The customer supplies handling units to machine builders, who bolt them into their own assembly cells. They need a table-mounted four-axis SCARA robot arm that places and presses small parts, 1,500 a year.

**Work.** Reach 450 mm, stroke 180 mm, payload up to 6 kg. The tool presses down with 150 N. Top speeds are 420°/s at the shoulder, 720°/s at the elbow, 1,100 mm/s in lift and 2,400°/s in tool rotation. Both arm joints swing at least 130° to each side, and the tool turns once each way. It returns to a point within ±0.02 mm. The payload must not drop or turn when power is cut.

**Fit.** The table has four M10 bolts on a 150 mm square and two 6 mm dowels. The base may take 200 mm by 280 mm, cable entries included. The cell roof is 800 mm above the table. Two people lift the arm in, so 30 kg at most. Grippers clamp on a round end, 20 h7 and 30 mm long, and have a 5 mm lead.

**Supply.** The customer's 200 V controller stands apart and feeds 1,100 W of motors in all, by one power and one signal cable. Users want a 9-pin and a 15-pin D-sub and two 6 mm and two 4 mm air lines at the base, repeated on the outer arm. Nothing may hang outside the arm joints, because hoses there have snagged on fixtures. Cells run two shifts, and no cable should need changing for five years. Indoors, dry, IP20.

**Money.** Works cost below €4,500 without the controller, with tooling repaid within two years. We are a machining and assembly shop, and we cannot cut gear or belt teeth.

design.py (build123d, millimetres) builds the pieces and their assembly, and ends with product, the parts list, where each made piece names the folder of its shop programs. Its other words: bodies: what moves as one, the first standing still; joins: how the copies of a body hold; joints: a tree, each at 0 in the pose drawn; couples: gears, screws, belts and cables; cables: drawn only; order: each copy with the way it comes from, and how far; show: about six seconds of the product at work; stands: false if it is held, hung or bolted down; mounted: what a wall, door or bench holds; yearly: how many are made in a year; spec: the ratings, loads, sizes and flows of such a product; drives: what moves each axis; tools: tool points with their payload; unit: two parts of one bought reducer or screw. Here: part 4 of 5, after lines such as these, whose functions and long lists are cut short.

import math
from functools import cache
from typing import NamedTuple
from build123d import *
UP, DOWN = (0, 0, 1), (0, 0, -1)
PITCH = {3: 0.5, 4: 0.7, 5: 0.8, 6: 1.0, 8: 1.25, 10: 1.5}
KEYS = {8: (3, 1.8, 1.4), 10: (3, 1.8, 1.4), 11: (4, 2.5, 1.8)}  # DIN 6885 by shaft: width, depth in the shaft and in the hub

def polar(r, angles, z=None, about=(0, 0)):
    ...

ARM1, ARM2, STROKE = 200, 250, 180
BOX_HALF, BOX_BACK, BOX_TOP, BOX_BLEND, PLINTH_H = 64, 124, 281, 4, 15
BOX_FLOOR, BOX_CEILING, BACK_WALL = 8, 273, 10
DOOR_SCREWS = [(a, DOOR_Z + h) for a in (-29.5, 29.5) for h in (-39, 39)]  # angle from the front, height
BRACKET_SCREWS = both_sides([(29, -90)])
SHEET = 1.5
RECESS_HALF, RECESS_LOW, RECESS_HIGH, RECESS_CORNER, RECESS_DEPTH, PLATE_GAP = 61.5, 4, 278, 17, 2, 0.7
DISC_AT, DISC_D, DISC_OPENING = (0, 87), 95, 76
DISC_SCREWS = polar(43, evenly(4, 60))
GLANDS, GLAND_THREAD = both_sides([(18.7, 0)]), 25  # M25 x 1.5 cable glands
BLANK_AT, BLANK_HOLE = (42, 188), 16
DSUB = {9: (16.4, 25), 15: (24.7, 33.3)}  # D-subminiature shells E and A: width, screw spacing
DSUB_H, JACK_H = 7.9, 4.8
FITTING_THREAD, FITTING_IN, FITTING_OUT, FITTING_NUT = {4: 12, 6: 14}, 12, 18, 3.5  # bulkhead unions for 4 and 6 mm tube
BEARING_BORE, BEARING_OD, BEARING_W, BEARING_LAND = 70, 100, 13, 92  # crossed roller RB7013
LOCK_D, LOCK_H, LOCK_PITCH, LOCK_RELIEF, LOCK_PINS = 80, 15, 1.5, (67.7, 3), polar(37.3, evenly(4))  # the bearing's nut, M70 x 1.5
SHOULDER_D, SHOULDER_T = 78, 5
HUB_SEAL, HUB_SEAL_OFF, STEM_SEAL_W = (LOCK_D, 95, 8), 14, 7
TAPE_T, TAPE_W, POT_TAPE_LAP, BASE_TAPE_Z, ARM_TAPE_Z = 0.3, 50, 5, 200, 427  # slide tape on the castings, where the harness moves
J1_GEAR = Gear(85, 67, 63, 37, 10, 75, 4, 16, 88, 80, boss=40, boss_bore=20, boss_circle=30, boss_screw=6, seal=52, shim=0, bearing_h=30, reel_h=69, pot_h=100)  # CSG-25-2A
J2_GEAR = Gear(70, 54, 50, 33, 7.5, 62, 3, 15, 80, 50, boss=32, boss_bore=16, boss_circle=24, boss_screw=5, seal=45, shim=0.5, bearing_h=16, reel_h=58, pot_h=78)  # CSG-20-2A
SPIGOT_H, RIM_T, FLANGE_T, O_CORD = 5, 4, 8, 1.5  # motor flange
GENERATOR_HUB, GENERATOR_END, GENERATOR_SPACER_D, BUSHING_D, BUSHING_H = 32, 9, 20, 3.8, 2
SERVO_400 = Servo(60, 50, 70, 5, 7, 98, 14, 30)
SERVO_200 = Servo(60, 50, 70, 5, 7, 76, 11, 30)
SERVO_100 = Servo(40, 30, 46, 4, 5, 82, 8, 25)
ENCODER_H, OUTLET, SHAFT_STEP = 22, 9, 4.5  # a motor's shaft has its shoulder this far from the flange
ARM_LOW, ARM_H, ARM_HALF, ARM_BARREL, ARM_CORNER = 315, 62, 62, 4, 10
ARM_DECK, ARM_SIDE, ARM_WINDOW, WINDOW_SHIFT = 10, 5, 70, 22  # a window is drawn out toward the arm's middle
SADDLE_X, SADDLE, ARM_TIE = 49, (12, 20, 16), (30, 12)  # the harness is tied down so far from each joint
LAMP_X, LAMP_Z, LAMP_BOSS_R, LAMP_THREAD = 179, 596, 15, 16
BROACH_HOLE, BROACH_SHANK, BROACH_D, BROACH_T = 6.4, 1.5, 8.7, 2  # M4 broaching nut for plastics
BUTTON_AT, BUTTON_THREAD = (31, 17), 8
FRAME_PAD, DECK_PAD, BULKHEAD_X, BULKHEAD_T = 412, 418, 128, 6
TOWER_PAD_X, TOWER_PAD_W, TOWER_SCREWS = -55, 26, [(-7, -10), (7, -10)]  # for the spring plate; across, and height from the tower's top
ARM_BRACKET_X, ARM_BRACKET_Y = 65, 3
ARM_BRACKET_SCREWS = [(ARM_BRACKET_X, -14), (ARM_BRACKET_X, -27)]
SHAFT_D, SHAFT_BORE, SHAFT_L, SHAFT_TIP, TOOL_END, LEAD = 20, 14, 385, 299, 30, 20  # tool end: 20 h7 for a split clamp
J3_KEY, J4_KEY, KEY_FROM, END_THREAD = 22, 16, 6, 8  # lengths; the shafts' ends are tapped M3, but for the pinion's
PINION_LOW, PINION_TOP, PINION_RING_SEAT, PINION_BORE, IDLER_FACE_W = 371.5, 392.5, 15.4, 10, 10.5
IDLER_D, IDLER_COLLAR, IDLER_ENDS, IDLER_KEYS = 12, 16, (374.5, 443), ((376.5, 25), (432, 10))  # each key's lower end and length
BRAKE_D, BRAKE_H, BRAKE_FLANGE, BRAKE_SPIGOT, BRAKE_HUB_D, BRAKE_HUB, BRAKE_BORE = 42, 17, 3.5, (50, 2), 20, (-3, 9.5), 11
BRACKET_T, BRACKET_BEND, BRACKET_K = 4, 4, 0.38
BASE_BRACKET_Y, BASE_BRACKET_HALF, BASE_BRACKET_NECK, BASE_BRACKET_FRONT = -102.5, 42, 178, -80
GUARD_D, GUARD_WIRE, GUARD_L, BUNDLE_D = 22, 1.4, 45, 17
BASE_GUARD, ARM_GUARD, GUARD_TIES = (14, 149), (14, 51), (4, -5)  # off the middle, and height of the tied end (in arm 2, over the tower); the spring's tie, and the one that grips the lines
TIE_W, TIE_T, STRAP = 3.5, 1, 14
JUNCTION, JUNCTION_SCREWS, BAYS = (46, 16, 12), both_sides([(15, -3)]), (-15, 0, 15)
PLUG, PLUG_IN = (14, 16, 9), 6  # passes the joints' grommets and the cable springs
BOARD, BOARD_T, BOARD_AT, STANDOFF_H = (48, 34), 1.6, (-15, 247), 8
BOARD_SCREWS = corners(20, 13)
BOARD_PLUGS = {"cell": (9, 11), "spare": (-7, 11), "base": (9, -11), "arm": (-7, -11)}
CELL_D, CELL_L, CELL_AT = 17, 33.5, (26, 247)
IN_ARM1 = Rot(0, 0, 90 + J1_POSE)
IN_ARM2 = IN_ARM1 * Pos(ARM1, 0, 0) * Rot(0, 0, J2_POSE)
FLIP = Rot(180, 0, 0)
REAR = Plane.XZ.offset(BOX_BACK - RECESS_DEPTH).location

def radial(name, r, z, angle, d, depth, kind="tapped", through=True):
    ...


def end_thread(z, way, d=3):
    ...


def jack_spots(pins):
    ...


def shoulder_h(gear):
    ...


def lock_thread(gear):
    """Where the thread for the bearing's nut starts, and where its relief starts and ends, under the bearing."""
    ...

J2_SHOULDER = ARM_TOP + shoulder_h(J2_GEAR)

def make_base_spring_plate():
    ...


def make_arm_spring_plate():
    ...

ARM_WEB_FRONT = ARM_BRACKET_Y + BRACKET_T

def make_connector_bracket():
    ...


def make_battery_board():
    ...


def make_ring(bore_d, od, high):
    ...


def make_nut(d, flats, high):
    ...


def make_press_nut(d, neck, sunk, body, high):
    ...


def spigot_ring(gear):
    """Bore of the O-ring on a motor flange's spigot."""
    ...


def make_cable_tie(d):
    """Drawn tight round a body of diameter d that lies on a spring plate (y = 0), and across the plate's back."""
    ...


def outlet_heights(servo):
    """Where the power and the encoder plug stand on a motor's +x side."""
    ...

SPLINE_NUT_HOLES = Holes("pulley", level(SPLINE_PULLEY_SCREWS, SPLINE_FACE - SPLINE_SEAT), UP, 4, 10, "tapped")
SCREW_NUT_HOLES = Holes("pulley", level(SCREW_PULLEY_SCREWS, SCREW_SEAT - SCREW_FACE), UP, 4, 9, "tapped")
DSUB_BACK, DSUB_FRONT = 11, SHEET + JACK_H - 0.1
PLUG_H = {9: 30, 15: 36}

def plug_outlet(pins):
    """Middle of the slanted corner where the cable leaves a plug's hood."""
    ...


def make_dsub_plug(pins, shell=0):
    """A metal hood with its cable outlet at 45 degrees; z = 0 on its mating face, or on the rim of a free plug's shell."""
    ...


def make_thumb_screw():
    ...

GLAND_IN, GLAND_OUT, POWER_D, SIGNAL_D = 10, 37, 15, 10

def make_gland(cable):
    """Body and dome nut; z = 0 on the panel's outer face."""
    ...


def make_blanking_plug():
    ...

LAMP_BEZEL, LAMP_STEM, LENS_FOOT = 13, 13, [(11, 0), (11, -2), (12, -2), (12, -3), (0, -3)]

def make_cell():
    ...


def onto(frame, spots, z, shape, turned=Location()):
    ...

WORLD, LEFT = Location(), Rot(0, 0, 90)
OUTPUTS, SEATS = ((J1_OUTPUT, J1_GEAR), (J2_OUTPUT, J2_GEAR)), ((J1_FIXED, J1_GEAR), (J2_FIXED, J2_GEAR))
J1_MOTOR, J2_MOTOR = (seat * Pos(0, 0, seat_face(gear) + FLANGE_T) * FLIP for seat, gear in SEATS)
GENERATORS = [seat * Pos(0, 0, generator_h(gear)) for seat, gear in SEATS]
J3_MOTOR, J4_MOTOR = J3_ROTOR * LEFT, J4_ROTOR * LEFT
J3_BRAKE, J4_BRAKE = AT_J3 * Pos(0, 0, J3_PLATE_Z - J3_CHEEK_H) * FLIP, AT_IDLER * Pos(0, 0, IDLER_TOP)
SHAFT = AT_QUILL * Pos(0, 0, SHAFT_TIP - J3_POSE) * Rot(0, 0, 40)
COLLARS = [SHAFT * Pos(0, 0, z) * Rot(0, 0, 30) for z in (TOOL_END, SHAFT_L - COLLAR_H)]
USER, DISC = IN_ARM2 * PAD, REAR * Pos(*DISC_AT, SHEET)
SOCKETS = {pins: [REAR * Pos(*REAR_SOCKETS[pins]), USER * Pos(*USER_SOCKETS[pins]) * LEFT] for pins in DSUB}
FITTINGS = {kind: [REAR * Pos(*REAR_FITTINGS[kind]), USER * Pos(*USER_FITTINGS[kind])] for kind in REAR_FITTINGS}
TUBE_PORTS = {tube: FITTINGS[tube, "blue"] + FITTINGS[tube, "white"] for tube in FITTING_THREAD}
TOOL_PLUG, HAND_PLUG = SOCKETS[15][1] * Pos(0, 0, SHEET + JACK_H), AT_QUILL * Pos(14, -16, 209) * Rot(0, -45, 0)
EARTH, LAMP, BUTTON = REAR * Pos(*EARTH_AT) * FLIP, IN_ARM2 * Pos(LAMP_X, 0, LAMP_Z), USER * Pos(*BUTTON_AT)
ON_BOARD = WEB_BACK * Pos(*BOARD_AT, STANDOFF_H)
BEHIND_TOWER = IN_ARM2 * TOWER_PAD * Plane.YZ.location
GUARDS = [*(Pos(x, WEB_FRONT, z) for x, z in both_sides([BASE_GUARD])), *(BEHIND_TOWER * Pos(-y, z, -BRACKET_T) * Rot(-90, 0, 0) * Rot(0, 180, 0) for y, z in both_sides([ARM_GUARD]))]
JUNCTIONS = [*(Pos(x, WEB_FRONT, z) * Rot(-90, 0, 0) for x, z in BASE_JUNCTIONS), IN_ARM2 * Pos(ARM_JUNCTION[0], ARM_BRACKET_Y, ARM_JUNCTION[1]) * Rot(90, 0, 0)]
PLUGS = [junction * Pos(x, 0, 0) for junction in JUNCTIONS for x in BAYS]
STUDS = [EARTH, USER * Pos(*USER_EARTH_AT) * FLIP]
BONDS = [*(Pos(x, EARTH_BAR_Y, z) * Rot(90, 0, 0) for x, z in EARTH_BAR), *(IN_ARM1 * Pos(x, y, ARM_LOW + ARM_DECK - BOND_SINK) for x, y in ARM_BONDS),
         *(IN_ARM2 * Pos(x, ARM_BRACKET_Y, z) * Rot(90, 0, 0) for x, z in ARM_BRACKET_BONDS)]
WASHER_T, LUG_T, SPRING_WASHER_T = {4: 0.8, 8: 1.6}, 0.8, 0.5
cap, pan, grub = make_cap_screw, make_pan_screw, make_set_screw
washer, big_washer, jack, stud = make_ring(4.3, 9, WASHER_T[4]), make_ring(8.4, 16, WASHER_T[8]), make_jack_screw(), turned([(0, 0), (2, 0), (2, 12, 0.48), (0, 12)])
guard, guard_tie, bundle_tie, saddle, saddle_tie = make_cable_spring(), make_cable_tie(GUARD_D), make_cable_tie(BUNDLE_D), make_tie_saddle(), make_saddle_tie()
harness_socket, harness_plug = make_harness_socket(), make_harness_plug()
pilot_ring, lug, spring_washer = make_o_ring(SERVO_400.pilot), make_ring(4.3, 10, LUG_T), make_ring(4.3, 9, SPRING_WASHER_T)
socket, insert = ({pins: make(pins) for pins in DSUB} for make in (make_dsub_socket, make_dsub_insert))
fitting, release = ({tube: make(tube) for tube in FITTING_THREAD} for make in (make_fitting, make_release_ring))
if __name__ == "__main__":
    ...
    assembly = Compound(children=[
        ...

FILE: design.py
        *onto(DISC, DISC_SCREWS, SHEET, pan(3, 6)),  # Gland plate screw
        *onto(DISC, DISC_SCREWS, -SHEET, make_press_nut(3, 4.2, 0.9, 6.3, 1.5), FLIP),  # Gland plate nut
        DISC * Pos(*GLANDS[0], SHEET) * make_gland(POWER_D),  # Power gland-1
        DISC * Pos(*GLANDS[1], SHEET) * make_gland(SIGNAL_D),  # Signal gland-1
        *onto(DISC, GLANDS, 0, make_nut(GLAND_THREAD, 32, 6), FLIP),  # Gland nut
        REAR * Pos(*BLANK_AT) * make_blanking_plug(),  # Blanking plug-1
        *[place * Pos(0, 0, -SHEET) * stud for place in STUDS],  # Earth stud
        *[place * lug for place in BONDS + STUDS],  # Earth lug
        *[place * Pos(0, 0, LUG_T + WASHER_T[4] * (place in STUDS)) * spring_washer for place in BONDS + STUDS],  # Earth spring washer
        *[place * Pos(0, 0, LUG_T + SPRING_WASHER_T) * pan(4, 6) for place in BONDS],  # Earth screw
        *[place * Pos(0, 0, LUG_T) * washer for place in STUDS],  # Earth washer
        *[place * Pos(0, 0, LUG_T + WASHER_T[4] + SPRING_WASHER_T) * make_nut(4, 7, 3.2) for place in STUDS],  # Earth nut
        *[place * socket[9] for place in SOCKETS[9]],  # Socket 9
        *[place * insert[9] for place in SOCKETS[9]],  # Socket 9 insert
        *[place * socket[15] for place in SOCKETS[15]],  # Socket 15
        *[place * insert[15] for place in SOCKETS[15]],  # Socket 15 insert
        *[screw for k in (0, 1) for pins in DSUB for screw in onto(SOCKETS[pins][k], jack_spots(pins), SHEET, jack)],  # Jack screw
        *[place * fitting[6] for place in TUBE_PORTS[6]],  # Air fitting 6
        *[place * fitting[4] for place in TUBE_PORTS[4]],  # Air fitting 4
        *[place * Pos(0, 0, SHEET) * make_nut(FITTING_THREAD[6], 16, FITTING_NUT) for place in TUBE_PORTS[6]],  # Fitting nut 6
        *[place * Pos(0, 0, SHEET) * make_nut(FITTING_THREAD[4], 14, FITTING_NUT) for place in TUBE_PORTS[4]],  # Fitting nut 4
        *[place * Pos(0, 0, FITTING_OUT) * release[6] for place in FITTINGS[6, "blue"]],  # Blue ring 6
        *[place * Pos(0, 0, FITTING_OUT) * release[6] for place in FITTINGS[6, "white"]],  # White ring 6
        *[place * Pos(0, 0, FITTING_OUT) * release[4] for place in FITTINGS[4, "blue"]],  # Blue ring 4
        *[place * Pos(0, 0, FITTING_OUT) * release[4] for place in FITTINGS[4, "white"]],  # White ring 4
        TOOL_PLUG * make_dsub_plug(15),  # Tool cable plug-1
        *onto(TOOL_PLUG, jack_spots(15), PLUG_H[15], make_thumb_screw()),  # Thumb screw
        HAND_PLUG * make_dsub_plug(9, JACK_H),  # Hand plug-1

        Pos(0, BASE_BRACKET_Y, BOX_CEILING) * Rot(-90, 0, 0) * make_base_spring_plate(),  # Base spring plate-1
        *onto(WORLD, BRACKET_SCREWS, BOX_TOP - 3.5, cap(4, 10)),  # Base spring plate screw
        BEHIND_TOWER * Pos(0, 0, -BRACKET_T) * make_arm_spring_plate(),  # Arm spring plate-1
        *onto(BEHIND_TOWER, TOWER_SCREWS, -BRACKET_T, pan(4, 10), FLIP),  # Arm spring plate screw
        IN_ARM2 * Pos(ARM_BRACKET_X, ARM_WEB_FRONT, FRAME_PAD) * Rot(90, 0, 0) * make_connector_bracket(),  # Connector bracket-1
        *onto(IN_ARM2, ARM_BRACKET_SCREWS, FRAME_PAD + BRACKET_T, cap(4, 10)),  # Connector bracket screw
        *[place * Pos(0, GUARD_D / 2, 0) * guard for place in GUARDS],  # Cable spring
        *[place * Pos(0, 0, GUARD_TIES[0]) * guard_tie for place in GUARDS],  # Spring tie
        *[place * Pos(0, 0, GUARD_TIES[1]) * bundle_tie for place in GUARDS],  # Bundle tie
        *[place * harness_socket for place in JUNCTIONS],  # Harness socket
        *[place * harness_plug for place in PLUGS],  # Harness plug
        *[screw for place in JUNCTIONS for screw in onto(place, JUNCTION_SCREWS, -BRACKET_T, pan(3, 10), FLIP)],  # Harness socket screw
        *onto(ON_BOARD, BOARD_SCREWS, -STANDOFF_H, make_ring(3, 4.2, STANDOFF_H)),  # Board standoff
        ON_BOARD * make_battery_board(),  # Battery board-1
        *onto(ON_BOARD, BOARD_SCREWS, BOARD_T, pan(3, 6)),  # Board screw
        Pos(CELL_AT[0], BASE_BRACKET_Y - CELL_D / 2, CELL_AT[1]) * make_cell(),  # Battery-1
        Pos(CELL_AT[0], BASE_BRACKET_Y, CELL_AT[1]) * Rot(0, 0, 180) * make_cable_tie(CELL_D),  # Battery tie-1
    ])


# ================================================================ wiring; inside the covers
def spot(frame, *point):
    return [round(v, 2) for v in (frame * Pos(*point)).position]


def way(frame, *direction):
    return [round(v, 5) for v in (frame * Pos(*direction)).position - frame.position]


def on(body, frame, *points):
    return [(body, (frame * Pos(*point)).position) for point in points]


def lead(d, finish, stations):
    """A cable along straight runs between stations, each corner rounded as widely as its runs allow."""
    points = [p for _, p in stations]
    runs = [b - a for a, b in zip(points, points[1:])]
    halves = [0, *(math.tan(math.radians(a.get_angle(b)) / 2) for a, b in zip(runs, runs[1:])), 0]
    room = [run.length / max(a + b, 1e-6) for run, a, b in zip(runs, halves, halves[1:])]
    through = [(stations[0][0], points[0], runs[0])]
    for k in range(1, len(runs)):
        reach = min(12 * d, room[k - 1], room[k]) * halves[k]
        through += [(stations[k][0], points[k] + run.normalized() * side * reach, run) for side, run in ((-1, runs[k - 1]), (1, runs[k]))]
    through.append((stations[-1][0], points[-1], runs[-1]))
    kept = [a for a, b in zip(through, through[1:]) if (b[1] - a[1]).length > 0.5] + through[-1:]
    return {"d": d, "finish": finish, "through": [[body, [round(v, 2) for v in p], [round(v, 3) for v in run.normalized()]] for body, p, run in kept]}


def free_lead(d, finish, stations):
    """A cable that hangs or arches freely through its stations."""
    points = [p for _, p in stations]
    runs = [(b - a).normalized() for a, b in zip(points, points[1:])]
    headings = [runs[0], *(a + b for a, b in zip(runs, runs[1:])), runs[-1]]
    return {"d": d, "finish": finish, "through": [[body, [round(v, 2) for v in p], [round(v, 3) for v in run.normalized()]] for (body, p), run in zip(stations, headings)]}


class HarnessLine(NamedTuple):
    """One of the harness's twelve lines: its layer and lane in the joints' slots and arm 1, and its angle in the cable springs (none in their middle)."""

    d: float
    finish: str
    layer: tuple
    lane: int
    seat: int | None


BLACK, GREY, BLUE, CLEAR_TUBE, YELLOW, GREEN, RED = "black rubber", "grey rubber", "blue plastic", "white plastic", "yellow plastic", "green plastic", "red plastic"
OUTER, INNER = (26.8, ARM_LOW + 33, 19), (21.4, ARM_LOW + 28, 14)  # radius in the slots; height in arm 1, and radius of the fixed bends there
LANE_GAP, GUARD_RING, SLOT_IN = 0.2, 5.1, 28  # between two lanes; the lines' circle in a spring; how deep in its slot a loop ends
HARNESS = {  # motor power and earth keep to one side, signals to the other; the thicker cables lie in the inner layer, which bends least
    (6, "blue"): HarnessLine(6, BLUE, OUTER, -1, None), (4, "blue"): HarnessLine(4, BLUE, OUTER, -2, 162), "earth": HarnessLine(3, GREEN, OUTER, -3, 90),
    "J2": HarnessLine(4, BLACK, INNER, -1, 306), "J3": HarnessLine(3.5, BLACK, INNER, -2, 234), "J4": HarnessLine(3.5, BLACK, INNER, -3, 18),
    (6, "white"): HarnessLine(6, CLEAR_TUBE, OUTER, 1, None), 9: HarnessLine(3.5, GREY, OUTER, 2, 162), (4, "white"): HarnessLine(4, CLEAR_TUBE, OUTER, 3, 90),
    "signal": HarnessLine(4, GREY, INNER, 1, 306), 15: HarnessLine(4, GREY, INNER, 2, 234), "24 V": HarnessLine(3.5, YELLOW, INNER, 3, 18),
}
LINKS = {"base": WORLD, "arm 1": IN_ARM1, "arm 2": IN_ARM2}
# A route is the straight run from a lead's start, its corners in its link's frame, and the straight run to its end.
# A harness line has four: up to the base's cable spring, its loop in J1, its loop in J2, and on from arm 2's cable spring.
# The loops in J1 and J2 are 200 to 230 long, of continuous-flex robot cable and of polyurethane tube. At either stop each winds half a turn on the reel, at a radius of about 30.
# They are greased. In between they bow out against the slide tapes, and against the plated spring plate in the base and the smooth hood in arm 2.
ROUTES = {
    "J2": [(4, 13), (56, (31, -1, 234), 33),
           (71, (-34, -30, 449), (-1, -29, 437), 27), (13, (-1, -29, 611), (55, -30, 614), 25)],
    "J3": [(6, 10), (25, (6, -82, 201), (27, -4, 232), 34),
           (45, (-61, -20, 481), (0, -25, 436), 35), (9, (-67, -22, 595), (-38, -33, 589), 14)],
    "J4": [(8, 7), (43, (17, -66, 208), (22, 9, 226), 36),
           (42, (-49, -28, 482), (-3, -40, 455), 43), (18, (-41, -25, 586), (-10, -36, 574), (41, -30, 518), 9)],
    "signal": [(4, 12), (52, (2, -64, 213), (28, -11, 233), 33),
               (41, (-55, -26, 443), (0, -24, 423), 21), (12, (-9, 27, 610), (8, 30, 616), 14)],
    "24 V": [(6, 6), (66, (30, -26, 243), (27, 2, 259), 15),
             (14, (-65, 17, 475), (-19, -37, 433), 27), (12, (0, 30, 605), (31, 21, 593), 11)],
    9: [(6, (-46, -36, 106), (-49, -27, 83), (-36, -50, 71), (-31, -60, 81), 11), (51, (8, -61, 235), (24, -16, 248), 32),
        (68, (-17, -29, 437), (8, -30, 425), 13), (9, (-60, 32, 592), (-33, 35, 573), (77, 33, 487), (93, 16, 498), 2)],
    15: [(16, (47, -57, 55), (7, -45, 49), (2, -62, 80), (-4, -88, 124), 6), (43, (34, -31, 253), 35),
         (79, (-31, -26, 455), (12, -24, 417), 12), (2, (-67, 7, 597), (-29, 36, 585), (61, 39, 497), (88, 34, 498), (90, 21, 529), 5)],
    (6, "blue"): [(9, (53, -28, -3), (61, -5, 48), 15), (50, (23, -65, 214), (33, 7, 245), 29),
                  (49, (-40, -32, 456), (16, -28, 437), 21), (26, (-19, -42, 602), (-2, -44, 580), (59, -31, 489), (100, -44, 510), 39)],
    (6, "white"): [(8, (-54, -23, -2), (-53, -3, 53), 15), (37, (-5, -82, 214), (30, -5, 243), 26),
                   (83, (-28, -28, 468), (-2, -40, 444), 24), (18, (-43, 38, 607), (-21, 44, 589), (68, 33, 499), (108, 20, 493), (118, 4, 547), 6)],
    (4, "blue"): [(26, (41, -17, 5), (72, -10, 24), (28, -83, 117), 7), (18, (22, -91, 200), (31, 6, 233), 29),
                  (31, (-62, -39, 482), (21, -17, 428), 21), (8, (-62, -32, 599), (-11, -42, 562), (65, -37, 486), (89, -32, 498), 2)],
    (4, "white"): [(5, (-46, -12, 5), (-69, -6, 30), (-21, -91, 125), 2), (71, (30, -14, 244), (28, 6, 259), 8),
                   (89, (-21, -26, 435), (4, -28, 424), 11), (19, (-40, 37, 589), (72, 40, 480), (96, 34, 485), (105, 23, 555), 3)],
    "earth": [(13, (23, -93, 130), 4), (47, (25, 6, 229), 25),
              (38, (-43, -36, 456), (2, -31, 435), 32), (12, (-29, -32, 594), (7, -39, 574), (63, -29, 496), 18)],
    # Behind the rear plate, every lead and tube hangs in a service loop of 190 to 275: the plate comes 150 off with all of them connected
    "J1 power": (29, (6, -62, 0), (-45, -68, 19), 46),
    "J1 encoder": (15, (-32, -50, 63), (24, -48, -2), (44, -83, 28), 24),
    "J2 feed": (19, (50, -98, 41), (55, -97, 16), 81),
    "J3 feed": (5, (6, -47, 55), (18, -60, 14), 68),
    "J4 feed": (8, (-2, -54, 27), (30, -78, 3), 51),
    "24 V feed": (10, (-6, -61, 31), (-20, -71, 9), 76),
    "signal feed": (32, (-14, -49, 17), 83),
    "earth feed": (14, (24, -99, 11), (57, -105, 17), 9),
    "rear plate earth": (2, (56, -97, 232), (35, -122, 238), (12, -106, 179), 12),
    # Under the user plate the loops let it rise 150, and the lamp's lets the hood rise 240
    "user plate earth": (6, (64, 23, 443), (98, 30, 442), (105, 27, 463), 14),
    "button 1": (7, (120, -3, 497), (111, 37, 451), (106, 56, 460), 7),
    "button 2": (6, (120, 4, 494), (123, 28, 449), (116, 52, 450), 6),
    "lamp 1": (14, (69, -10, 562), (67, -53, 493), (182, -33, 503), (186, -19, 526), 3),
    "lamp 2": (14, (80, -9, 567), (70, -42, 512), (85, -44, 487), (194, -30, 514), 25),
    # Fixed leads
    "cell": (10, (11, -119, 220), 10),
    "J1 backup": (12, (27, -105, 99), (29, -99, 87), 9),
    "arm backup": (11, (-42, -117, 158), (-38, -105, 80), 10),
    "backup link": (7, 7),
    "earth to arm 1": (14, (52, -41, 355), 19),
    "earth from arm 1": (8, (110, -15, 340), 3),
    "J2 encoder": (31, (110, -28, 507), 32),
    "J3 encoder": (25, (106, -44, 513), 11),
    "J4 encoder": (6, 20),
    "J3 brake": (7, (107, -19, 496), 10),
    "J4 brake": (26, (96, -47, 461), 11),
    "lamp link 1": (8, 8),
    "lamp link 2": (8, 13),
}


def port(body, frame, point, heading):
    """Where a lead ends or is held: its link, and a place whose z points the way that it leaves."""
    return body, frame * Plane(point, z_dir=heading).location


def routed(start, route, end):
    first, *bends, last = route
    return on(*start, (0, 0, 0), (0, 0, first)) + on(start[0], LINKS[start[0]], *bends) + on(*end, (0, 0, last), (0, 0, 0))


def wire(name, d, finish, start, end):
    return lead(d, finish, routed(start, ROUTES[name], end))


def slot_spot(line):
    """The lines of a layer lie side by side, from the slot's middle outward."""
    nearer = sum(other.d + LANE_GAP for other in HARNESS.values() if other.layer == line.layer and 0 < other.lane / line.lane < 1)
    y = math.copysign(nearer + (line.d + LANE_GAP) / 2, line.lane)
    return -math.sqrt(line.layer[0] ** 2 - y * y), y


def spring_ports(line, body, guards, facing):
    """Beyond the tie that grips a line, and where its cable spring is tied. facing: 1 if the stem is on the springs' side of their plate, else -1."""
    ahead, outward = (0, 0) if line.seat is None else polar(GUARD_RING, [line.seat])[0]
    guard, x, y = guards[line.lane > 0], -outward * math.copysign(1, line.lane), (GUARD_D + BUNDLE_D) / 4 + facing * ahead
    return port(body, guard, (x, y, GUARD_TIES[1] - TIE_W / 2), DOWN), port(body, guard, (x, y, GUARD_TIES[0]), UP)


def past_shoulder(name, start):
    line, (below, loop, _, _) = HARNESS[name], ROUTES[name]
    tied, free = spring_ports(line, "base", GUARDS[:2], 1)
    return routed(start, below, tied) + routed(free, loop, port("arm 1", IN_ARM1, (*slot_spot(line), ARM_LOW - shoulder_h(J1_GEAR) - SHOULDER_T + SLOT_IN), DOWN))


def along_arm_1(line):
    """Out of J1's slot, through both saddles' ties, and up into J2's slot."""
    (x, y), (_, z, r) = slot_spot(line), line.layer
    return on("arm 1", IN_ARM1, (x, y, z - r), (x, y, z), (ARM1 + x, y, z), (ARM1 + x, y, z + r))


def past_elbow(name, end):
    line, (_, _, loop, above) = HARNESS[name], ROUTES[name]
    (x, y), (tied, free) = slot_spot(line), spring_ports(line, "arm 2", GUARDS[2:], -1)
    return routed(free, loop, port("arm 1", IN_ARM1, (ARM1 + x, y, J2_SHOULDER + SHOULDER_T - SLOT_IN), UP))[::-1] + routed(tied, above, end)


def harness(name, start, end):
    return lead(*HARNESS[name][:2], past_shoulder(name, start) + along_arm_1(HARNESS[name]) + past_elbow(name, end))


def lug_port(body, place, angle):
    return port(body, place, polar(5, [angle], 2.5)[0], polar(1, [angle], 0)[0])


def earth_line():
    """From the base's earth bar to one screw in arm 1, and from the other to arm 2."""
    line = HARNESS["earth"]
    (x, y), z = slot_spot(line), line.layer[1]
    rise, lane = port("arm 1", IN_ARM1, (x, y, ARM_LOW + ARM_DECK), UP), port("arm 1", IN_ARM1, (ARM1 - SADDLE_X - SADDLE[0], y, z), (-1, 0, 0))
    return [lead(*line[:2], past_shoulder("earth", lug_port("base", BONDS[1], 180)) + routed(rise, ROUTES["earth to arm 1"], lug_port("arm 1", BONDS[3], -20))),
            lead(*line[:2], routed(lug_port("arm 1", BONDS[4], 20), ROUTES["earth from arm 1"], lane) + along_arm_1(line)[2:] + past_elbow("earth", lug_port("arm 2", BONDS[5], -90)))]


def plug_port(k, x=0):
    return port("base" if k < 6 else "arm 2", PLUGS[k], (x, JUNCTION[1] / 2 - PLUG_IN + PLUG[1], JUNCTION[2] / 2), (0, 1, 0))


def socket_port(k, x, z=JUNCTION[2] / 2):
    return port("base" if k < 2 else "arm 2", JUNCTIONS[k], (x, -JUNCTION[1] / 2, z), (0, -1, 0))


def gland_port(k, r, angle):
    return port("base", DISC * Pos(*GLANDS[k], SHEET), polar(r, [angle], -GLAND_IN)[0], DOWN)


def panel_ports(places, depth):
    """Behind a socket or union of the rear plate, and under its fellow on the user plate."""
    return [port(body, place, (0, 0, -depth), DOWN) for body, place in zip(("base", "arm 2"), places)]


def motor_port(body, motor, servo, which, side=0):
    """A motor's power (0) or encoder (1) plug, from its face or from one side."""
    return port(body, motor, (servo.square / 2 + OUTLET / (1 + abs(side)), side * (8 - which), outlet_heights(servo)[which]), (1 - abs(side), side, 0))


def brake_port(brake, angle):
    return port("arm 2", brake, polar(BRAKE_D / 2, [angle], BRAKE_H - 6)[0], polar(1, [angle], 0)[0])


def board_port(name):
    return port("base", ON_BOARD, (*BOARD_PLUGS[name], BOARD_T), UP)


def plug_exit(body, frame, pins, run):
    """From the clamp inside a plug's hood out through its corner."""
    x, z = plug_outlet(pins)
    return on(body, frame, (x - run, 0, z - run), (x + run, 0, z + run))


GLAND_Y, GLAND_Z, GLAND_X = RECESS_DEPTH - BOX_BACK - 2 * SHEET + GLAND_IN, DISC_AT[1], GLANDS[0][0]
TOOL_LOOP = [(90, 48, 671), (99, 77, 683), (113, 108, 682), (135, 131, 672), (162, 132, 662), (197, 115, 666), (243, 82, 688), (262, 42, 703), (255, 10, 700)]
CORES = ((1, RED, -1.5), (2, BLUE, 1.5))  # the lamp's and the button's two leads, side by side
# The leads of the brakes and of the battery board, with the backup link, are two-core cables.
# In the base the feeds carry the plugs and the harness leaves the sockets' backs; in arm 2 the harness and the lamp carry them.
# The bays of a socket are separate. Each link joins two of them behind it: the cell's bay to the grey line's backup pair, the yellow line's lamp pair to the lamp's bay.
CABLES = [
    *(lead(d, BLACK, on("base", WORLD, (i * GLAND_X, GLAND_Y, GLAND_Z), (i * GLAND_X, -190, GLAND_Z), (x, -245, 45), (x, -290, d / 2), (x, -350, d / 2)))
      for d, i, x in ((POWER_D, 1, 9), (SIGNAL_D, -1, -4.5))),
    wire("J1 power", 4, BLACK, gland_port(0, 4.5, 90), motor_port("base", J1_MOTOR, SERVO_400, 0)),
    *(wire(f"{name} feed", 4, BLACK, gland_port(0, 4.5, angle), plug_port(k)) for name, angle, k in (("J2", 162, 0), ("J3", 234, 1), ("J4", 306, 2))),
    wire("J1 encoder", 4, GREY, gland_port(1, 2.6, 90), motor_port("base", J1_MOTOR, SERVO_400, 1)),
    *(wire(f"{name} feed", 4, HARNESS[name].finish, gland_port(1, 2.6, angle), plug_port(k)) for name, angle, k in (("24 V", 210, 3), ("signal", 330, 5))),
    wire("earth feed", 3, GREEN, gland_port(0, 4.5, 18), lug_port("base", BONDS[0], 225)),
    wire("rear plate earth", 3, GREEN, lug_port("base", BONDS[2], 90), lug_port("base", EARTH, 90)),
    wire("cell", 2, RED, board_port("cell"), port("base", WORLD, (CELL_AT[0], BASE_BRACKET_Y - CELL_D / 2, CELL_AT[1] - CELL_L / 2), DOWN)),
    wire("J1 backup", 2, RED, board_port("base"), motor_port("base", J1_MOTOR, SERVO_400, 1, 1)),
    wire("arm backup", 2, RED, board_port("arm"), plug_port(4)),
    wire("backup link", 2, RED, socket_port(1, BAYS[1] - 2, 3), socket_port(1, BAYS[2] - 3, 3)),
    harness("J2", socket_port(0, BAYS[0], 9), motor_port("arm 2", J2_MOTOR, SERVO_400, 0)),
    harness("J3", socket_port(0, BAYS[1]), motor_port("arm 2", J3_MOTOR, SERVO_200, 0, 1)),
    harness("J4", socket_port(0, BAYS[2] - 4, 9), motor_port("arm 2", J4_MOTOR, SERVO_100, 0, 1)),
    harness("signal", socket_port(1, BAYS[2], 9), plug_port(6)),
    harness("24 V", socket_port(1, BAYS[0] + 4, 9), plug_port(7)),
    *(harness(pins, *panel_ports(places, DSUB_BACK)) for pins, places in SOCKETS.items()),
    *(harness(kind, *panel_ports(places, FITTING_IN)) for kind, places in FITTINGS.items()),
    *earth_line(),
    wire("user plate earth", 3, GREEN, lug_port("arm 2", BONDS[6], -60), lug_port("arm 2", STUDS[1], -30)),
    wire("J2 encoder", 4, GREY, socket_port(2, -20, 9), motor_port("arm 2", J2_MOTOR, SERVO_400, 1)),
    wire("J3 encoder", 4, GREY, socket_port(2, -11, 9), motor_port("arm 2", J3_MOTOR, SERVO_200, 1, 1)),
    wire("J4 encoder", 4, GREY, socket_port(2, -15.5, 9), motor_port("arm 2", J4_MOTOR, SERVO_100, 1, 1)),
    wire("J3 brake", 3, YELLOW, socket_port(2, -1, 9), brake_port(J3_BRAKE, 150)),
    wire("J4 brake", 3, YELLOW, socket_port(2, -5, 9), brake_port(J4_BRAKE, 215)),
    *(wire(f"button {k}", 2, YELLOW, socket_port(2, 3, 8.5 - side), port("arm 2", BUTTON, (0, side, -14), DOWN)) for k, _, side in CORES),
    *(wire(f"lamp link {k}", 2, finish, socket_port(2, -1 - side, 3), socket_port(2, BAYS[2] + 3 + side, 3)) for k, finish, side in CORES),
    *(wire(f"lamp {k}", 2, finish, plug_port(8, side), port("arm 2", LAMP, (0, side, -LAMP_STEM), DOWN)) for k, finish, side in CORES),
    free_lead(5, BLACK, plug_exit("arm 2", TOOL_PLUG, 15, 3) + on("arm 2", IN_ARM2, *TOOL_LOOP)
              + on("shaft", SHAFT, *((0, 0, z) for z in (SHAFT_L + 5, SHAFT_L - 5, SHAFT_L - 40, 40, 5, -2))) + plug_exit("shaft", HAND_PLUG, 9, 3)[::-1]),
]


# ================================================================ product
def each(name, count=1, first=1):
    return [f"{name}-{k}" for k in range(first, first + count)]


def one(*names):
    return [f"{name}-1" for name in names]


def nth(k, **counts):
    """The copies that belong to joint k of pieces that J1 and J2 share; counts are for one joint."""
    return [copy for name, count in counts.items() for copy in each(name.replace("_", " "), count, (k - 1) * count + 1)]

def put(copies, direction=None, travel=150, **more):
    copies = [copies] if isinstance(copies, str) else copies
    return {"put": copies, **({"from": list(direction), "travel": travel} if direction else {}), **more}


def stack(direction, *steps, travel=150):
    return [put(step, direction, travel) for step in steps]


def group(name, first, *steps):
    return {"group": name, "steps": [put(first), *steps]}


def made(folder, material, finish, **more):
    return {"folder": folder, "material": material, "finish": finish, **more}


def unit(name, finish, grams, material="steel", **more):
    return {"bought": name, "finish": finish, "grams": grams, "material": material, **more}


def thread(male, d, pitch, start, end):
    return {"male": male, "d": d, "pitch": pitch, "from": list(start), "to": list(end)}


def axial(male, d, pitch, z0, z1, spots=((0, 0),)):
    return [thread(male, d, pitch, (x, y, z0), (x, y, z1)) for x, y in spots]


def tapped(*table):
    return [thread(False, h.d, PITCH[h.d], at, Vector(at) + Vector(h.way) * h.depth) for h in table for at in h.at]


def servo_parts(prefix, watts, grams, keyed=None):
    name = f"AC servo motor 200 V {watts} W 3000 rpm (6000 at most), with shaft seal and 17-bit absolute encoder"
    end = {"threads": tapped(end_thread(keyed.reach, DOWN))} if keyed else {}
    return {f"{prefix} motor": unit(name, "black paint", grams[0]), f"{prefix} rotor": unit(name, "steel", grams[1], **end), f"{prefix} encoder": unit(name, "black plastic", grams[2], "PC")}


def parallel_key(d, length):
    return unit(f"parallel key DIN 6885 A {KEYS[d][0]} x {KEYS[d][0]} x {length}", "steel", round(0.0075 * KEYS[d][0] ** 2 * length, 1))


def jis_bolt(d, grams):
    """The Japanese series has a length of 15."""
    return unit(f"hexagon socket head bolt JIS B 1176, class 12.9, {d} x 15", "blackened steel", grams, threads=axial(True, d, PITCH[d], 0, -15))


def gear_parts(joint, gear, size, grams, gear_bolt, boss_bolt):
    name = f"strain wave reducer set, cup type, high-torque series, size {size}, {gear.ratio}:1"
    screws = tapped(*(radial("", GENERATOR_HUB / 2, 0, a, 5, 9) for a in (0, 90)))
    return {f"{joint} circular spline": unit(name, "steel", grams[0]), f"{joint} flexspline": unit(name, "steel", grams[1]),
            f"{joint} wave generator": unit(name, "steel", grams[2], threads=screws), f"{joint} O-ring": {"bought": f"ORING {spigot_ring(gear)}x{O_CORD}"},
            f"{joint} gear screw": gear_bolt, f"{joint} flexspline bolt": boss_bolt,
            f"{joint} stem seal": unit(f"oil seal {gear.boss} x {gear.seal} x {STEM_SEAL_W}, NBR", "black rubber", round(gear.seal / 5), "rubber NBR")}


def fitting_parts(tube):
    name, d = f"bulkhead push-in union for {tube} mm tube, 1 MPa", FITTING_THREAD[tube]
    return {f"Air fitting {tube}": unit(name, "nickel", 3 * tube, "brass", threads=axial(True, d, 1, 0, FITTING_OUT)),
            f"Fitting nut {tube}": unit(f"panel nut M{d}x1", "nickel", 2, "brass", threads=axial(False, d, 1, 0, FITTING_NUT)),
            f"Blue ring {tube}": unit(name, "#2f4fb5 plastic", 0.5, "acetal (POM)"), f"White ring {tube}": unit(name, "#d8d8d8 plastic", 0.5, "acetal (POM)")}


def socket_parts(pins):
    name = f"D-sub socket for crimp contacts, {pins} pins, 1 A"
    return {f"Socket {pins}": unit(name, "nickel", pins / 2, threads=axial(False, 3, 0.5, 0, -3, jack_spots(pins))), f"Socket {pins} insert": unit(name, "black plastic", 1, "PBT-GF30")}


WHITE, IVORY, BRIGHT, STAINLESS = "#dfe2e6 paint", "#d6d5c6 plastic", "aluminium", "stainless steel"
ALU, CAST, STEEL, INOX, DC01, S235, MOULDED = "aluminium 6061-T6", "aluminium A356", "steel C45", "stainless steel 304", "steel DC01", "mild steel S235", "PC-ABS"
SPLINE_SET, ROLLERS = "ball screw spline 2020, hollow shaft 20 x 385, lead 20, with two rotary nuts", "crossed roller bearing RB7013, sealed, 70 x 100 x 13"
BRAKE, LAMP_UNIT = "spring-applied brake 24 V 6 W 0.64 N m, keyed bore 11", "panel LED lamp 24 V, M16, with plug-in leads"
CONNECTOR = "panel socket with three keyed bays and latching plugs, each 4 power poles 250 V 9 A or 10 signal poles"
TAPE = "self-adhesive slide tape, polyamide"
STANDARD = {
    "ISO7045 M4x8": ["Bottom plate screw", "Connector plate screw", "User plate screw"], "ISO7045 M4x6": ["Maintenance plate screw", "Earth screw"],
    "ISO7045 M4x10": ["Hood screw", "Arm spring plate screw", "Tie saddle screw"], "ISO7380 M3x8": ["End screw"], "ISO7380 M4x12": ["Pinion screw"],
    "ISO7045 M4x16": ["Bottom cover screw"], "ISO4762 M3x8": ["Arm lid screw"], "ISO7045 M3x6": ["Gland plate screw", "Board screw"], "ISO7045 M3x10": ["Harness socket screw"],
    "ISO4762 M10x10": ["J1 stop bolt"], "ISO4762 M8x20": ["Top ring screw", "Arm 2 stop bolt"], "ISO4762 M8x10": ["J2 stop bolt"], "ISO4762 M8x25": ["Hub bolt"],
    "ISO4762 M4x10": ["Motor flange screw", "J4 motor screw", "Brake screw", "Base spring plate screw", "Connector bracket screw"],
    "ISO4762 M4x12": ["Tension screw"], "ISO4762 M4x14": ["Collar screw", "Screw pulley screw"], "ISO4762 M4x16": ["Spline ring screw", "End cap screw"],
    "ISO4762 M4x20": ["Elbow ring screw", "Reel screw"], "ISO4762 M4x25": ["Idler screw"], "ISO4762 M4x30": ["Spline pulley screw"], "ISO4762 M4x50": ["Screw ring screw"],
    "ISO4026 M5x8": ["Generator set screw"],
    "ISO7089 M8": ["J2 stop washer", "Hub washer"], "ISO7089 M4": ["Tension washer", "Earth washer"], "DIN137 M4": ["Earth spring washer"], "ISO4032 M4": ["Earth nut"],
    "ISO2338 5x14": ["Hub dowel"], "CLINCH M3": ["Gland plate nut"], "STANDOFF M3x8": ["Board standoff"], "STUD M4x12": ["Earth stud"],
    "BEARING 6001": ["Idler bearing inner", "Idler bearing outer"], f"ORING {SERVO_400.pilot}x{O_CORD}": ["Motor O-ring"],
}
PLATED = ["Top ring screw", "J1 stop bolt", "J2 stop bolt", "J2 stop washer", "Arm 2 stop bolt", "End cap screw", "Arm lid screw", "Base spring plate screw", "Collar screw", "Elbow ring screw"]
CLINCHED = {"material": "stainless steel 420", "finish": "hardened stainless steel"}  # what is clinched into stainless sheet is harder than the sheet
GRADES = {**{name: {"finish": "nickel"} for name in PLATED}, "Gland plate nut": CLINCHED, "Earth stud": CLINCHED}
PIECES = {
    "Base": made("base", CAST, WHITE),
    "Bottom plate": made("bottom_plate", DC01, "zinc steel"),
    "Maintenance plate": made("maintenance_plate", DC01, WHITE),
    "Connector plate": made("connector_plate", INOX, STAINLESS),
    "Gland plate": made("gland_plate", INOX, STAINLESS),
    "Top ring": made("top_ring", ALU, BRIGHT),
    "Elbow ring": made("elbow_ring", ALU, BRIGHT),
    "J1 output shaft": made("j1_output_shaft", STEEL, "steel", threads=axial(True, BEARING_BORE, LOCK_PITCH, *lock_thread(J1_GEAR)[:2])),
    "J2 output shaft": made("j2_output_shaft", STEEL, "steel", threads=axial(True, BEARING_BORE, LOCK_PITCH, *lock_thread(J2_GEAR)[:2])),
    "Bearing nut": made("bearing_nut", STEEL, "steel", threads=axial(False, BEARING_BORE, LOCK_PITCH, 0, LOCK_H)),
    "Slot grommet": made("slot_grommet", "TPU", "black rubber"),
    "Grip ring": made("grip_ring", "spring steel", "nickel"),
    "J1 vented spacer": made("j1_vented_spacer", STEEL, "blackened steel"),
    "J2 vented spacer": made("j2_vented_spacer", STEEL, "blackened steel"),
    "Vent pipe": made("vent_pipe", "brass C360", "brass"),
    "J1 motor flange": made("j1_motor_flange", ALU, BRIGHT),
    "J2 motor flange": made("j2_motor_flange", ALU, BRIGHT),
    "Brass bushing": made("brass_bushing", "brass C360", "brass"),
    "Arm 1": made("arm_1", "aluminium 6063-T6", "anodised aluminium"),
    "End cap": made("end_cap", MOULDED, IVORY),
    "Arm lid": made("arm_lid", MOULDED, IVORY),
    "Arm 2 frame": made("arm_2_frame", CAST, BRIGHT),
    "Stop spacer": made("stop_spacer", "stainless steel 303", STAINLESS),
    "Stop collar": made("stop_collar", "stainless steel 303", STAINLESS),
    "Screw nut sleeve": made("screw_nut_sleeve", ALU, BRIGHT),
    "Stroke buffer": made("stroke_buffer", "rubber NBR", "black rubber"),
    "Screw pulley": made("screw_pulley", ALU, BRIGHT),
    "Spline pulley": made("spline_pulley", ALU, BRIGHT),
    "J3 motor pulley": made("j3_motor_pulley", ALU, BRIGHT, set=True),
    "J4 motor pulley": made("j4_motor_pulley", ALU, BRIGHT, set=True),
    "Idler pulley": made("idler_pulley", ALU, BRIGHT),
    "Idler pinion": made("idler_pinion", ALU, BRIGHT, set=True),
    "J3 pulley rim": made("j3_pulley_rim", ALU, BRIGHT),
    "J4 pulley rim": made("j4_pulley_rim", ALU, BRIGHT),
    "Pinion rim": made("pinion_rim", ALU, BRIGHT),
    "Idler shaft": made("idler_shaft", STEEL, "steel"),
    "Idler spacer": made("idler_spacer", STEEL, "steel"),
    "Idler housing": made("idler_housing", ALU, BRIGHT),
    "End washer": made("end_washer", INOX, STAINLESS),
    "J3 motor plate": made("j3_motor_plate", ALU, BRIGHT),
    "J4 motor plate": made("j4_motor_plate", S235, "zinc steel"),
    "Hood": made("hood", MOULDED, IVORY),
    "Bottom cover": made("bottom_cover", MOULDED, IVORY),
    "Neck cap": made("neck_cap", "acetal (POM)", "#e4e4e4 plastic"),
    "Neck band": made("neck_band", "rubber NBR", "black rubber"),
    "User plate": made("user_plate", INOX, STAINLESS),
    "Base spring plate": made("base_spring_plate", S235, "zinc steel"),
    "Arm spring plate": made("arm_spring_plate", S235, "zinc steel"),
    "Connector bracket": made("connector_bracket", S235, "zinc steel"),
    "Cable spring": made("cable_spring", INOX, STAINLESS),
    "Battery board": made("battery_board", "FR4", "green plastic"),
    "Harness reel": made("harness_reel", "acetal (POM)", "#e4e4e4 plastic"),
    "J1 generator spacer": made("j1_generator_spacer", STEEL, "steel"),
    "J2 generator spacer": made("j2_generator_spacer", STEEL, "steel"),
    **{name: {"bought": size, **GRADES.get(name, {})} for size, names in STANDARD.items() for name in names},
    **servo_parts("400 W", 400, (860, 330, 110)), **servo_parts("J3", 200, (590, 200, 110), SERVO_200), **servo_parts("J4", 100, (310, 90, 60), SERVO_100),
    **gear_parts("J1", J1_GEAR, 25, (200, 80, 140), {"bought": "ISO4762 M4x16"}, {"bought": "ISO4762 M6x16"}), **gear_parts("J2", J2_GEAR, 20, (120, 50, 110), jis_bolt(3, 1.3), jis_bolt(5, 4.2)),
    "400 W motor screw": jis_bolt(5, 4.2), "J3 motor screw": jis_bolt(5, 4.2),
    "J3 key": parallel_key(SERVO_200.shaft, J3_KEY), "J4 key": parallel_key(SERVO_100.shaft, J4_KEY),
    "Idler key": parallel_key(PINION_BORE, IDLER_KEYS[0][1]), "J4 brake key": parallel_key(BRAKE_BORE, IDLER_KEYS[1][1]),
    **fitting_parts(4), **fitting_parts(6), **socket_parts(9), **socket_parts(15),
    "Roller bearing inner": unit(ROLLERS, "steel", 170), "Roller bearing outer": unit(ROLLERS, "steel", 190),
    "Hub seal": unit("oil seal 80 x 95 x 8, NBR", "black rubber", 28, "rubber NBR"),
    "Spline shaft": unit(SPLINE_SET, "chrome", 450), "Nut outer ring": unit(SPLINE_SET, "steel", 260),
    "Spline nut": unit(SPLINE_SET, "steel", 400, threads=tapped(SPLINE_NUT_HOLES)), "Screw nut": unit(SPLINE_SET, "steel", 430, threads=tapped(SCREW_NUT_HOLES)),
    "Brake": unit(BRAKE, "zinc steel", 150), "Brake hub": unit(BRAKE, "steel", 45),
    "J3 belt": unit("timing belt 3GT, 321 x 9", "black rubber", 7, "rubber CR"),
    "J4 first belt": unit("timing belt 3GT, 300 x 9", "black rubber", 7, "rubber CR"),
    "J4 second belt": unit("timing belt 3GT, 300 x 20", "black rubber", 15, "rubber CR"),
    "Pinion washer": unit("heavy washer DIN 7349 M4, 200 HV", "zinc steel", 1.2),
    "Wave washer": unit("bearing preload wave washer 22 x 27.5, free height 2.5", "steel", 0.5, "spring steel"),
    "Lamp": unit(LAMP_UNIT, "chrome", 22, "brass", threads=axial(True, LAMP_THREAD, 1, 0, -LAMP_STEM)), "Lamp lens": unit(LAMP_UNIT, "#f06a14 plastic", 3, "PC"),
    "Lamp nut": unit("panel nut M16x1", "nickel", 4, "brass", threads=axial(False, LAMP_THREAD, 1, 0, 4)),
    "Brake release button": unit("push button 24 V 1 A, momentary, M8", "#8a4a30 plastic", 5, "PA6", threads=axial(True, BUTTON_THREAD, 0.75, 0, 5)),
    "Button nut": unit("panel nut M8x0.75", "nickel", 1, "brass", threads=axial(False, BUTTON_THREAD, 0.75, 0, 2.5)),
    "Power gland": unit("cable gland M25x1.5 for 13 to 18 mm", "black plastic", 24, "PA6", threads=axial(True, GLAND_THREAD, 1.5, 0, -GLAND_IN)),
    "Signal gland": unit("cable gland M25x1.5 for 9 to 14 mm", "black plastic", 24, "PA6", threads=axial(True, GLAND_THREAD, 1.5, 0, -GLAND_IN)),
    "Gland nut": unit("gland lock nut M25x1.5", "black plastic", 4, "PA6", threads=axial(False, GLAND_THREAD, 1.5, 0, 6)),
    "Blanking plug": unit("blind grommet for a 16 mm hole", "black rubber", 2, "rubber EPDM"),
    "User plate nut": unit("broaching nut M4 for plastics, 6.4 hole", "tin", 0.8, threads=axial(False, 4, PITCH[4], -BROACH_SHANK, BROACH_T)),
    "Earth lug": unit("ring terminal M4, 2.5 mm2", "tin", 0.5, "copper"),
    "Jack screw": unit("D-sub jack screw M3", "nickel", 1, "brass", threads=axial(True, 3, 0.5, 0, -5) + axial(False, 3, 0.5, JACK_H, 1)),
    "Tool cable plug": unit("D-sub plug, 15 pins, metal hood", "#a9a49c paint", 45, "zinc"),
    "Thumb screw": unit("D-sub thumb screw M3", "nickel", 2, threads=axial(True, 3, 0.5, 1 - PLUG_H[15], -PLUG_H[15] - 3.5)),
    "Hand plug": unit("D-sub plug, 9 pins, metal hood", "nickel", 32, "zinc"),
    "Harness socket": unit(CONNECTOR, "#e8e2d0 plastic", 12, "PA6", threads=axial(False, 3, 0.5, 0, 7, JUNCTION_SCREWS)), "Harness plug": unit(CONNECTOR, "#e8e2d0 plastic", 3, "PA6"),
    **{f"{name} tie": unit("cable tie 3.5 x 150", "white plastic", 0.6, "PA6") for name in ("Spring", "Bundle", "Saddle", "Battery")},
    "Tie saddle": unit("cable tie mount for an M4 screw, 16 high", "white plastic", 3, "PA6"),
    **{f"{name} tape": unit(f"{TAPE}, {TAPE_T} x {wide}", "white plastic", grams, "PA6")
       for name, wide, grams in (("J1 wall", TAPE_W, 7.5), ("J2 wall", TAPE_W, 3.6), ("J1 pot", 19, 1.4), ("J2 pot", 15, 1))},
    "Battery": unit("lithium primary cell ER17330 3.6 V 1.7 Ah with lead and keyed plug", "#6a3fa0 plastic", 13),
}


def servo_copies(prefix, k=1):
    return [f"{prefix} {part}-{k}" for part in ("motor", "rotor", "encoder")]


def output_side(k):
    return [*one(f"J{k} flexspline", f"J{k} output shaft", f"J{k} vented spacer"), *each(f"J{k} flexspline bolt", 8),
            *nth(k, Bearing_nut=1, Hub_dowel=1, Hub_washer=6, Hub_bolt=6, Roller_bearing_inner=1, Slot_grommet=2, Harness_reel=1, Reel_screw=1, Tie_saddle=1, Tie_saddle_screw=1, Saddle_tie=1)]


def rotor_side(k):
    return [f"400 W rotor-{k}", *one(f"J{k} generator spacer", f"J{k} wave generator"), *nth(k, Brass_bushing=1, Generator_set_screw=2)]


def fittings_of(k):
    """Each union on the rear plate (1) or the user plate (2), with its release ring."""
    return [[f"Air fitting {tube}-{k + step}", f"{colour} ring {tube}-{k}"] for tube in FITTING_THREAD for colour, step in (("Blue", 0), ("White", 2))]


def fitting_nuts(k):
    return [f"Fitting nut {tube}-{k + step}" for tube in FITTING_THREAD for step in (0, 2)]


def sockets_of(k):
    return [[f"Socket {pins}-{k}", f"Socket {pins} insert-{k}"] for pins in DSUB]


def service_steps(k, out):
    inward = [-v for v in out]
    return [*stack(inward, *sockets_of(k), *fittings_of(k), travel=50), *stack(out, nth(k, Jack_screw=4), fitting_nuts(k), travel=50)]


def joint_steps(k, ring, screws, *shims):
    """An arm joint, built into its casting: the shaft with its bearing and nut from arm 1's side, gear and motor from the other."""
    seat, output, hub = SEATS[k - 1][0], OUTPUTS[k - 1][0], GENERATORS[k - 1]
    arm, motor = way(seat, 0, 0, -1), way(seat, 0, 0, 1)
    return [
        put(f"J{k} wall tape-1", in_place="wound"), put(f"J{k} pot tape-1", arm, 100),
        put(f"J{k} stem seal-1", motor, 260),
        group(f"J{k} spindle", f"J{k} output shaft-1", *stack(arm, f"Hub dowel-{k}", nth(k, Roller_bearing_inner=1, Roller_bearing_outer=1), f"Bearing nut-{k}", travel=60),
              put(f"Slot grommet-{2 * k - 1}", path=[way(seat, 0, 0, 10), way(output, 30, 0, 0)]), *stack(way(output, -1, 0, 0), f"Harness reel-{k}", f"Reel screw-{k}", travel=60),
              *[put("Vent pipe-1", motor, 30)] * (k == 2)),
        put(f"@J{k} spindle", arm, 130),
        group(f"J{k} ring", ring, put(f"Hub seal-{k}", arm, 30)),
        *stack(arm, f"@J{k} ring", screws, travel=60),
        *stack(motor, f"J{k} circular spline-1", each(f"J{k} gear screw", 16), *shims, f"J{k} flexspline-1", f"J{k} vented spacer-1", each(f"J{k} flexspline bolt", 8), travel=260),
        group(f"J{k} motor unit", f"J{k} motor flange-1", put(f"J{k} O-ring-1", arm, 20), *stack(motor, f"Motor O-ring-{k}", servo_copies("400 W", k), each("400 W motor screw", 4, 4 * k - 3), travel=120),
              *stack(arm, f"J{k} generator spacer-1", f"J{k} wave generator-1", travel=50), put(f"Generator set screw-{2 * k - 1}", way(hub, 1, 0, 0), 60),
              *stack(way(hub, 0, 1, 0), f"Brass bushing-{k}", f"Generator set screw-{2 * k}", travel=60)),
        *stack(motor, f"@J{k} motor unit", nth(k, Motor_flange_screw=4), travel=260),
    ]


def bonds(count, first):
    """Earth terminals, one lead each: three in the base, two in arm 1, two in arm 2."""
    return [each(name, count, first) for name in ("Earth lug", "Earth spring washer", "Earth screw")]


def stud_parts(k):
    """What goes on the earth stud of the rear plate (1) or the user plate (2)."""
    return [f"Earth lug-{len(BONDS) + k}", f"Earth washer-{k}", f"Earth spring washer-{len(BONDS) + k}", f"Earth nut-{k}"]


def shaft_end(k):
    return [f"End washer-{k}", f"End screw-{k}"]


def guard_steps(k, out):
    """The two cable springs of the base (1) or of arm 2 (2), with their ties."""
    return [put(nth(k, Cable_spring=2), out, 40), put(nth(k, Spring_tie=2, Bundle_tie=2), in_place="tied")]


BACK, FRONT, USER_UP, ARM1_WAY = (0, -1, 0), (0, 1, 0), way(USER, 0, 0, 1), way(IN_ARM1, 1, 0, 0)
ARM2_WAY, ARM2_BACK, ARM2_SIDE = way(IN_ARM2, 1, 0, 0), way(IN_ARM2, -1, 0, 0), way(IN_ARM2, 0, -1, 0)
# Bearing nuts, set screws, end screws and the screws of gears, reels, pulleys and brakes go in with medium threadlocker. Each gear is greased before its motor goes in.
# Each wave generator is pushed home on its spacer, and that on the shaft's shoulder, before its set screws are tightened.
# The end screws are class 10.9 at 1.2 N m, and the pinion's at 2.9 N m: they clamp the keyed wheels face to face, so that none rocks on its key when the drive reverses.
# The hub bolts are class 12.9 at 30 N m on washers of 300 HV: 20 kN each, which holds 400 N m by friction.
# The belts are endless. J3's is hung on its motor's pulley before the brake goes on, and is passed over the shaft's top on to the screw pulley as that unit is lowered.
# The spline nut stays on its shaft. The screw nut is run on from the top off its transfer sleeve, and its screws are tightened after a stroke.
# The harness is drawn in line by line, ends first; its crimped contacts click into their sockets afterwards. Its slack is set with each joint at its stop.
# The rear plate and the user plate are wired on their service loops. To lift the hood, the user plate is passed edgewise through its opening and the lamp is unplugged.
ORDER = [
    put("Base-1"),
    *joint_steps(1, "Top ring-1", each("Top ring screw", 8)),
    put(each("J1 stop bolt", 2), UP, 40),
    group("base carrier", "Base spring plate-1", *stack(FRONT, each("Board standoff", 4), each("Harness socket", 2), travel=30), *guard_steps(1, FRONT),
          *stack(BACK, each("Harness socket screw", 4), "Battery board-1", each("Board screw", 4), "Battery-1", travel=30), put("Battery tie-1", in_place="tied")),
    put("@base carrier", path=[[0, 0, -36], [0, -80, 0]]),
    put(each("Base spring plate screw", 2), UP, 60),
    *stack(BACK, *bonds(3, 1), travel=40),
    group("arm 1", "Arm 1-1", put("J1 stop bolt-3", DOWN, 20), *stack(UP, each("J2 stop washer", 2), each("J2 stop bolt", 2), travel=20),
          *stack(UP, *bonds(2, 4), "Slot grommet-2", "Tie saddle-1", "Tie saddle screw-1", travel=70), *stack(DOWN, "Slot grommet-4", "Tie saddle-2", "Tie saddle screw-2", travel=70),
          put(each("Saddle tie", 2), in_place="tied")),
    *stack(UP, "@arm 1", nth(1, Hub_washer=6), nth(1, Hub_bolt=6), "Arm lid-1", nth(1, Arm_lid_screw=4), travel=120),
    group("arm 2", "Arm 2 frame-1", *joint_steps(2, "Elbow ring-1", each("Elbow ring screw", 8), "Grip ring-1"), *stack(DOWN, "Stop spacer-1", "Arm 2 stop bolt-1", travel=50),
          put(["Spline shaft-1", "Spline nut-1", "Nut outer ring-1"], DOWN, 340),
          *stack(DOWN, each("Spline ring screw", 4), "Spline pulley-1", each("Spline pulley screw", 6), travel=130),
          *stack(UP, "Screw nut sleeve-1", ["Screw nut-1", "Nut outer ring-2"], each("Screw ring screw", 4), "Screw pulley-1", each("Screw pulley screw", 6), "Stroke buffer-1", travel=290),
          group("idler shaft", "Idler shaft-1", *stack(UP, nth(1, Idler_bearing_inner=1, Idler_bearing_outer=1), "Idler spacer-1", nth(2, Idler_bearing_inner=1, Idler_bearing_outer=1), travel=50),
                put(one("Idler key", "J4 brake key"), ARM2_WAY, 10)),
          group("idler", "Idler housing-1", *stack(UP, "@idler shaft", "Wave washer-1", nth(2, Brake=1, Brake_hub=1), nth(2, Brake_screw=2), *shaft_end(2), travel=80)),
          *stack(UP, "@idler", each("Tension washer", 3, 7), each("Idler screw", 3), travel=310),
          group("pinion", "Idler pinion-1", put("Pinion rim-1", DOWN, 10)),
          *stack(DOWN, "Idler pulley-1", "@pinion", "Pinion washer-1", "Pinion screw-1", travel=120),
          group("J4 motor unit", "J4 motor plate-1", *stack(UP, servo_copies("J4"), each("J4 motor screw", 4), travel=100), put("J4 key-1", ARM2_WAY, 8),
                group("J4 pulley", "J4 motor pulley-1", put("J4 pulley rim-1", DOWN, 10), put("J4 pulley rim-2", UP, 20)), *stack(DOWN, "@J4 pulley", *shaft_end(3), travel=30)),
          *stack(UP, "@J4 motor unit", each("Tension washer", 3, 4), each("Tension screw", 3, 4), travel=300),
          put("J4 first belt-1", in_place="wound"), put("J4 second belt-1", in_place="wound"),
          group("J3 motor unit", "J3 motor plate-1", *stack(UP, servo_copies("J3"), each("J3 motor screw", 4), travel=100), put("J3 key-1", ARM2_WAY, 50),
                group("J3 pulley", "J3 motor pulley-1", put("J3 pulley rim-1", DOWN, 10), put("J3 pulley rim-2", UP, 10)), put("@J3 pulley", DOWN, 40),
                put("J3 belt-1", in_place="wound"),  # before the brake shuts the pulley in
                *stack(DOWN, nth(1, Brake=1, Brake_hub=1), nth(1, Brake_screw=2), *shaft_end(1), travel=40)),
          *stack(UP, "@J3 motor unit", each("Tension washer", 3), each("Tension screw", 3), travel=240),
          *stack(ARM2_BACK, "Arm spring plate-1", each("Arm spring plate screw", 2), travel=80), *guard_steps(2, ARM2_BACK),
          group("arm sockets", "Connector bracket-1", *stack(ARM2_SIDE, "Harness socket-3", *bonds(2, 6), travel=40), put(each("Harness socket screw", 2, 5), [-v for v in ARM2_SIDE], 30)),
          *stack(UP, "@arm sockets", each("Connector bracket screw", 2), travel=280),
          put("Stop collar-1", DOWN, 60), put("Stop collar-2", UP, 30), *(put(f"Collar screw-{k + 1}", way(place, 0, 1, 0), 80) for k, place in enumerate(COLLARS)),
          *stack(DOWN, "Bottom cover-1", each("Bottom cover screw", 4), travel=120)),
    put("@arm 2", UP, 120),
    *stack(DOWN, nth(2, Hub_washer=6), nth(2, Hub_bolt=6), travel=100),
    group("rear plate", "Connector plate-1", put(each("Gland plate nut", 4), FRONT, 20), put("Earth stud-1", BACK, 20),  # of the hardened kind, for stainless sheet
          *stack(FRONT, *stud_parts(1), travel=20), *service_steps(1, BACK), put("Blanking plug-1", BACK, 40),
          group("glands", "Gland plate-1", put(one("Power gland", "Signal gland"), BACK, 20), put(each("Gland nut", 2), FRONT, 20)),
          *stack(BACK, "@glands", each("Gland plate screw", 4), travel=60)),
    put(each("Harness plug", 6), path=[[0, 0, -20], [0, -50, 0]]), put(each("Harness plug", 2, 7), UP, 100),
    *stack(BACK, "@rear plate", each("Connector plate screw", 4), travel=150),
    *stack(DOWN, "Bottom plate-1", each("Bottom plate screw", 4), travel=20),
    put("Maintenance plate-1", FRONT, 40),
    *(put(each("Maintenance plate screw", 2, 1 + k), polar(1, [90 + DOOR_SCREWS[k][0]], 0)[0], 50) for k in (0, 2)),
    *stack(DOWN, "Arm lid-2", nth(2, Arm_lid_screw=4), travel=20),
    *stack(way(IN_ARM1, -1, 0, 0), "End cap-1", nth(1, End_cap_screw=4), travel=120),
    *stack(ARM1_WAY, "End cap-2", nth(2, End_cap_screw=4), travel=120),
    group("hood", "Hood-1", put(one("Lamp", "Lamp lens"), UP, 60), put("Lamp nut-1", DOWN, 220), put(each("User plate nut", 4), way(USER, 0, 0, -1), 240),
          group("neck", "Neck band-1", put("Neck cap-1", UP, 120)), put("@neck", UP, 120)),
    *stack(UP, "@hood", each("Hood screw", 4), travel=310),
    put("Harness plug-9", UP, 100),  # the lamp's, through the hand opening
    group("user plate", "User plate-1", put("Earth stud-2", USER_UP, 20), *stack(way(USER, 0, 0, -1), *stud_parts(2), travel=20),
          *service_steps(2, USER_UP), put("Brake release button-1", way(USER, 0, 0, -1), 40), put("Button nut-1", USER_UP, 40)),
    *stack(USER_UP, "@user plate", each("User plate screw", 4), "Tool cable plug-1", each("Thumb screw", 2), travel=120),
    put("Hand plug-1", DOWN, 50),  # wired on once the tool cable is through the shaft
]
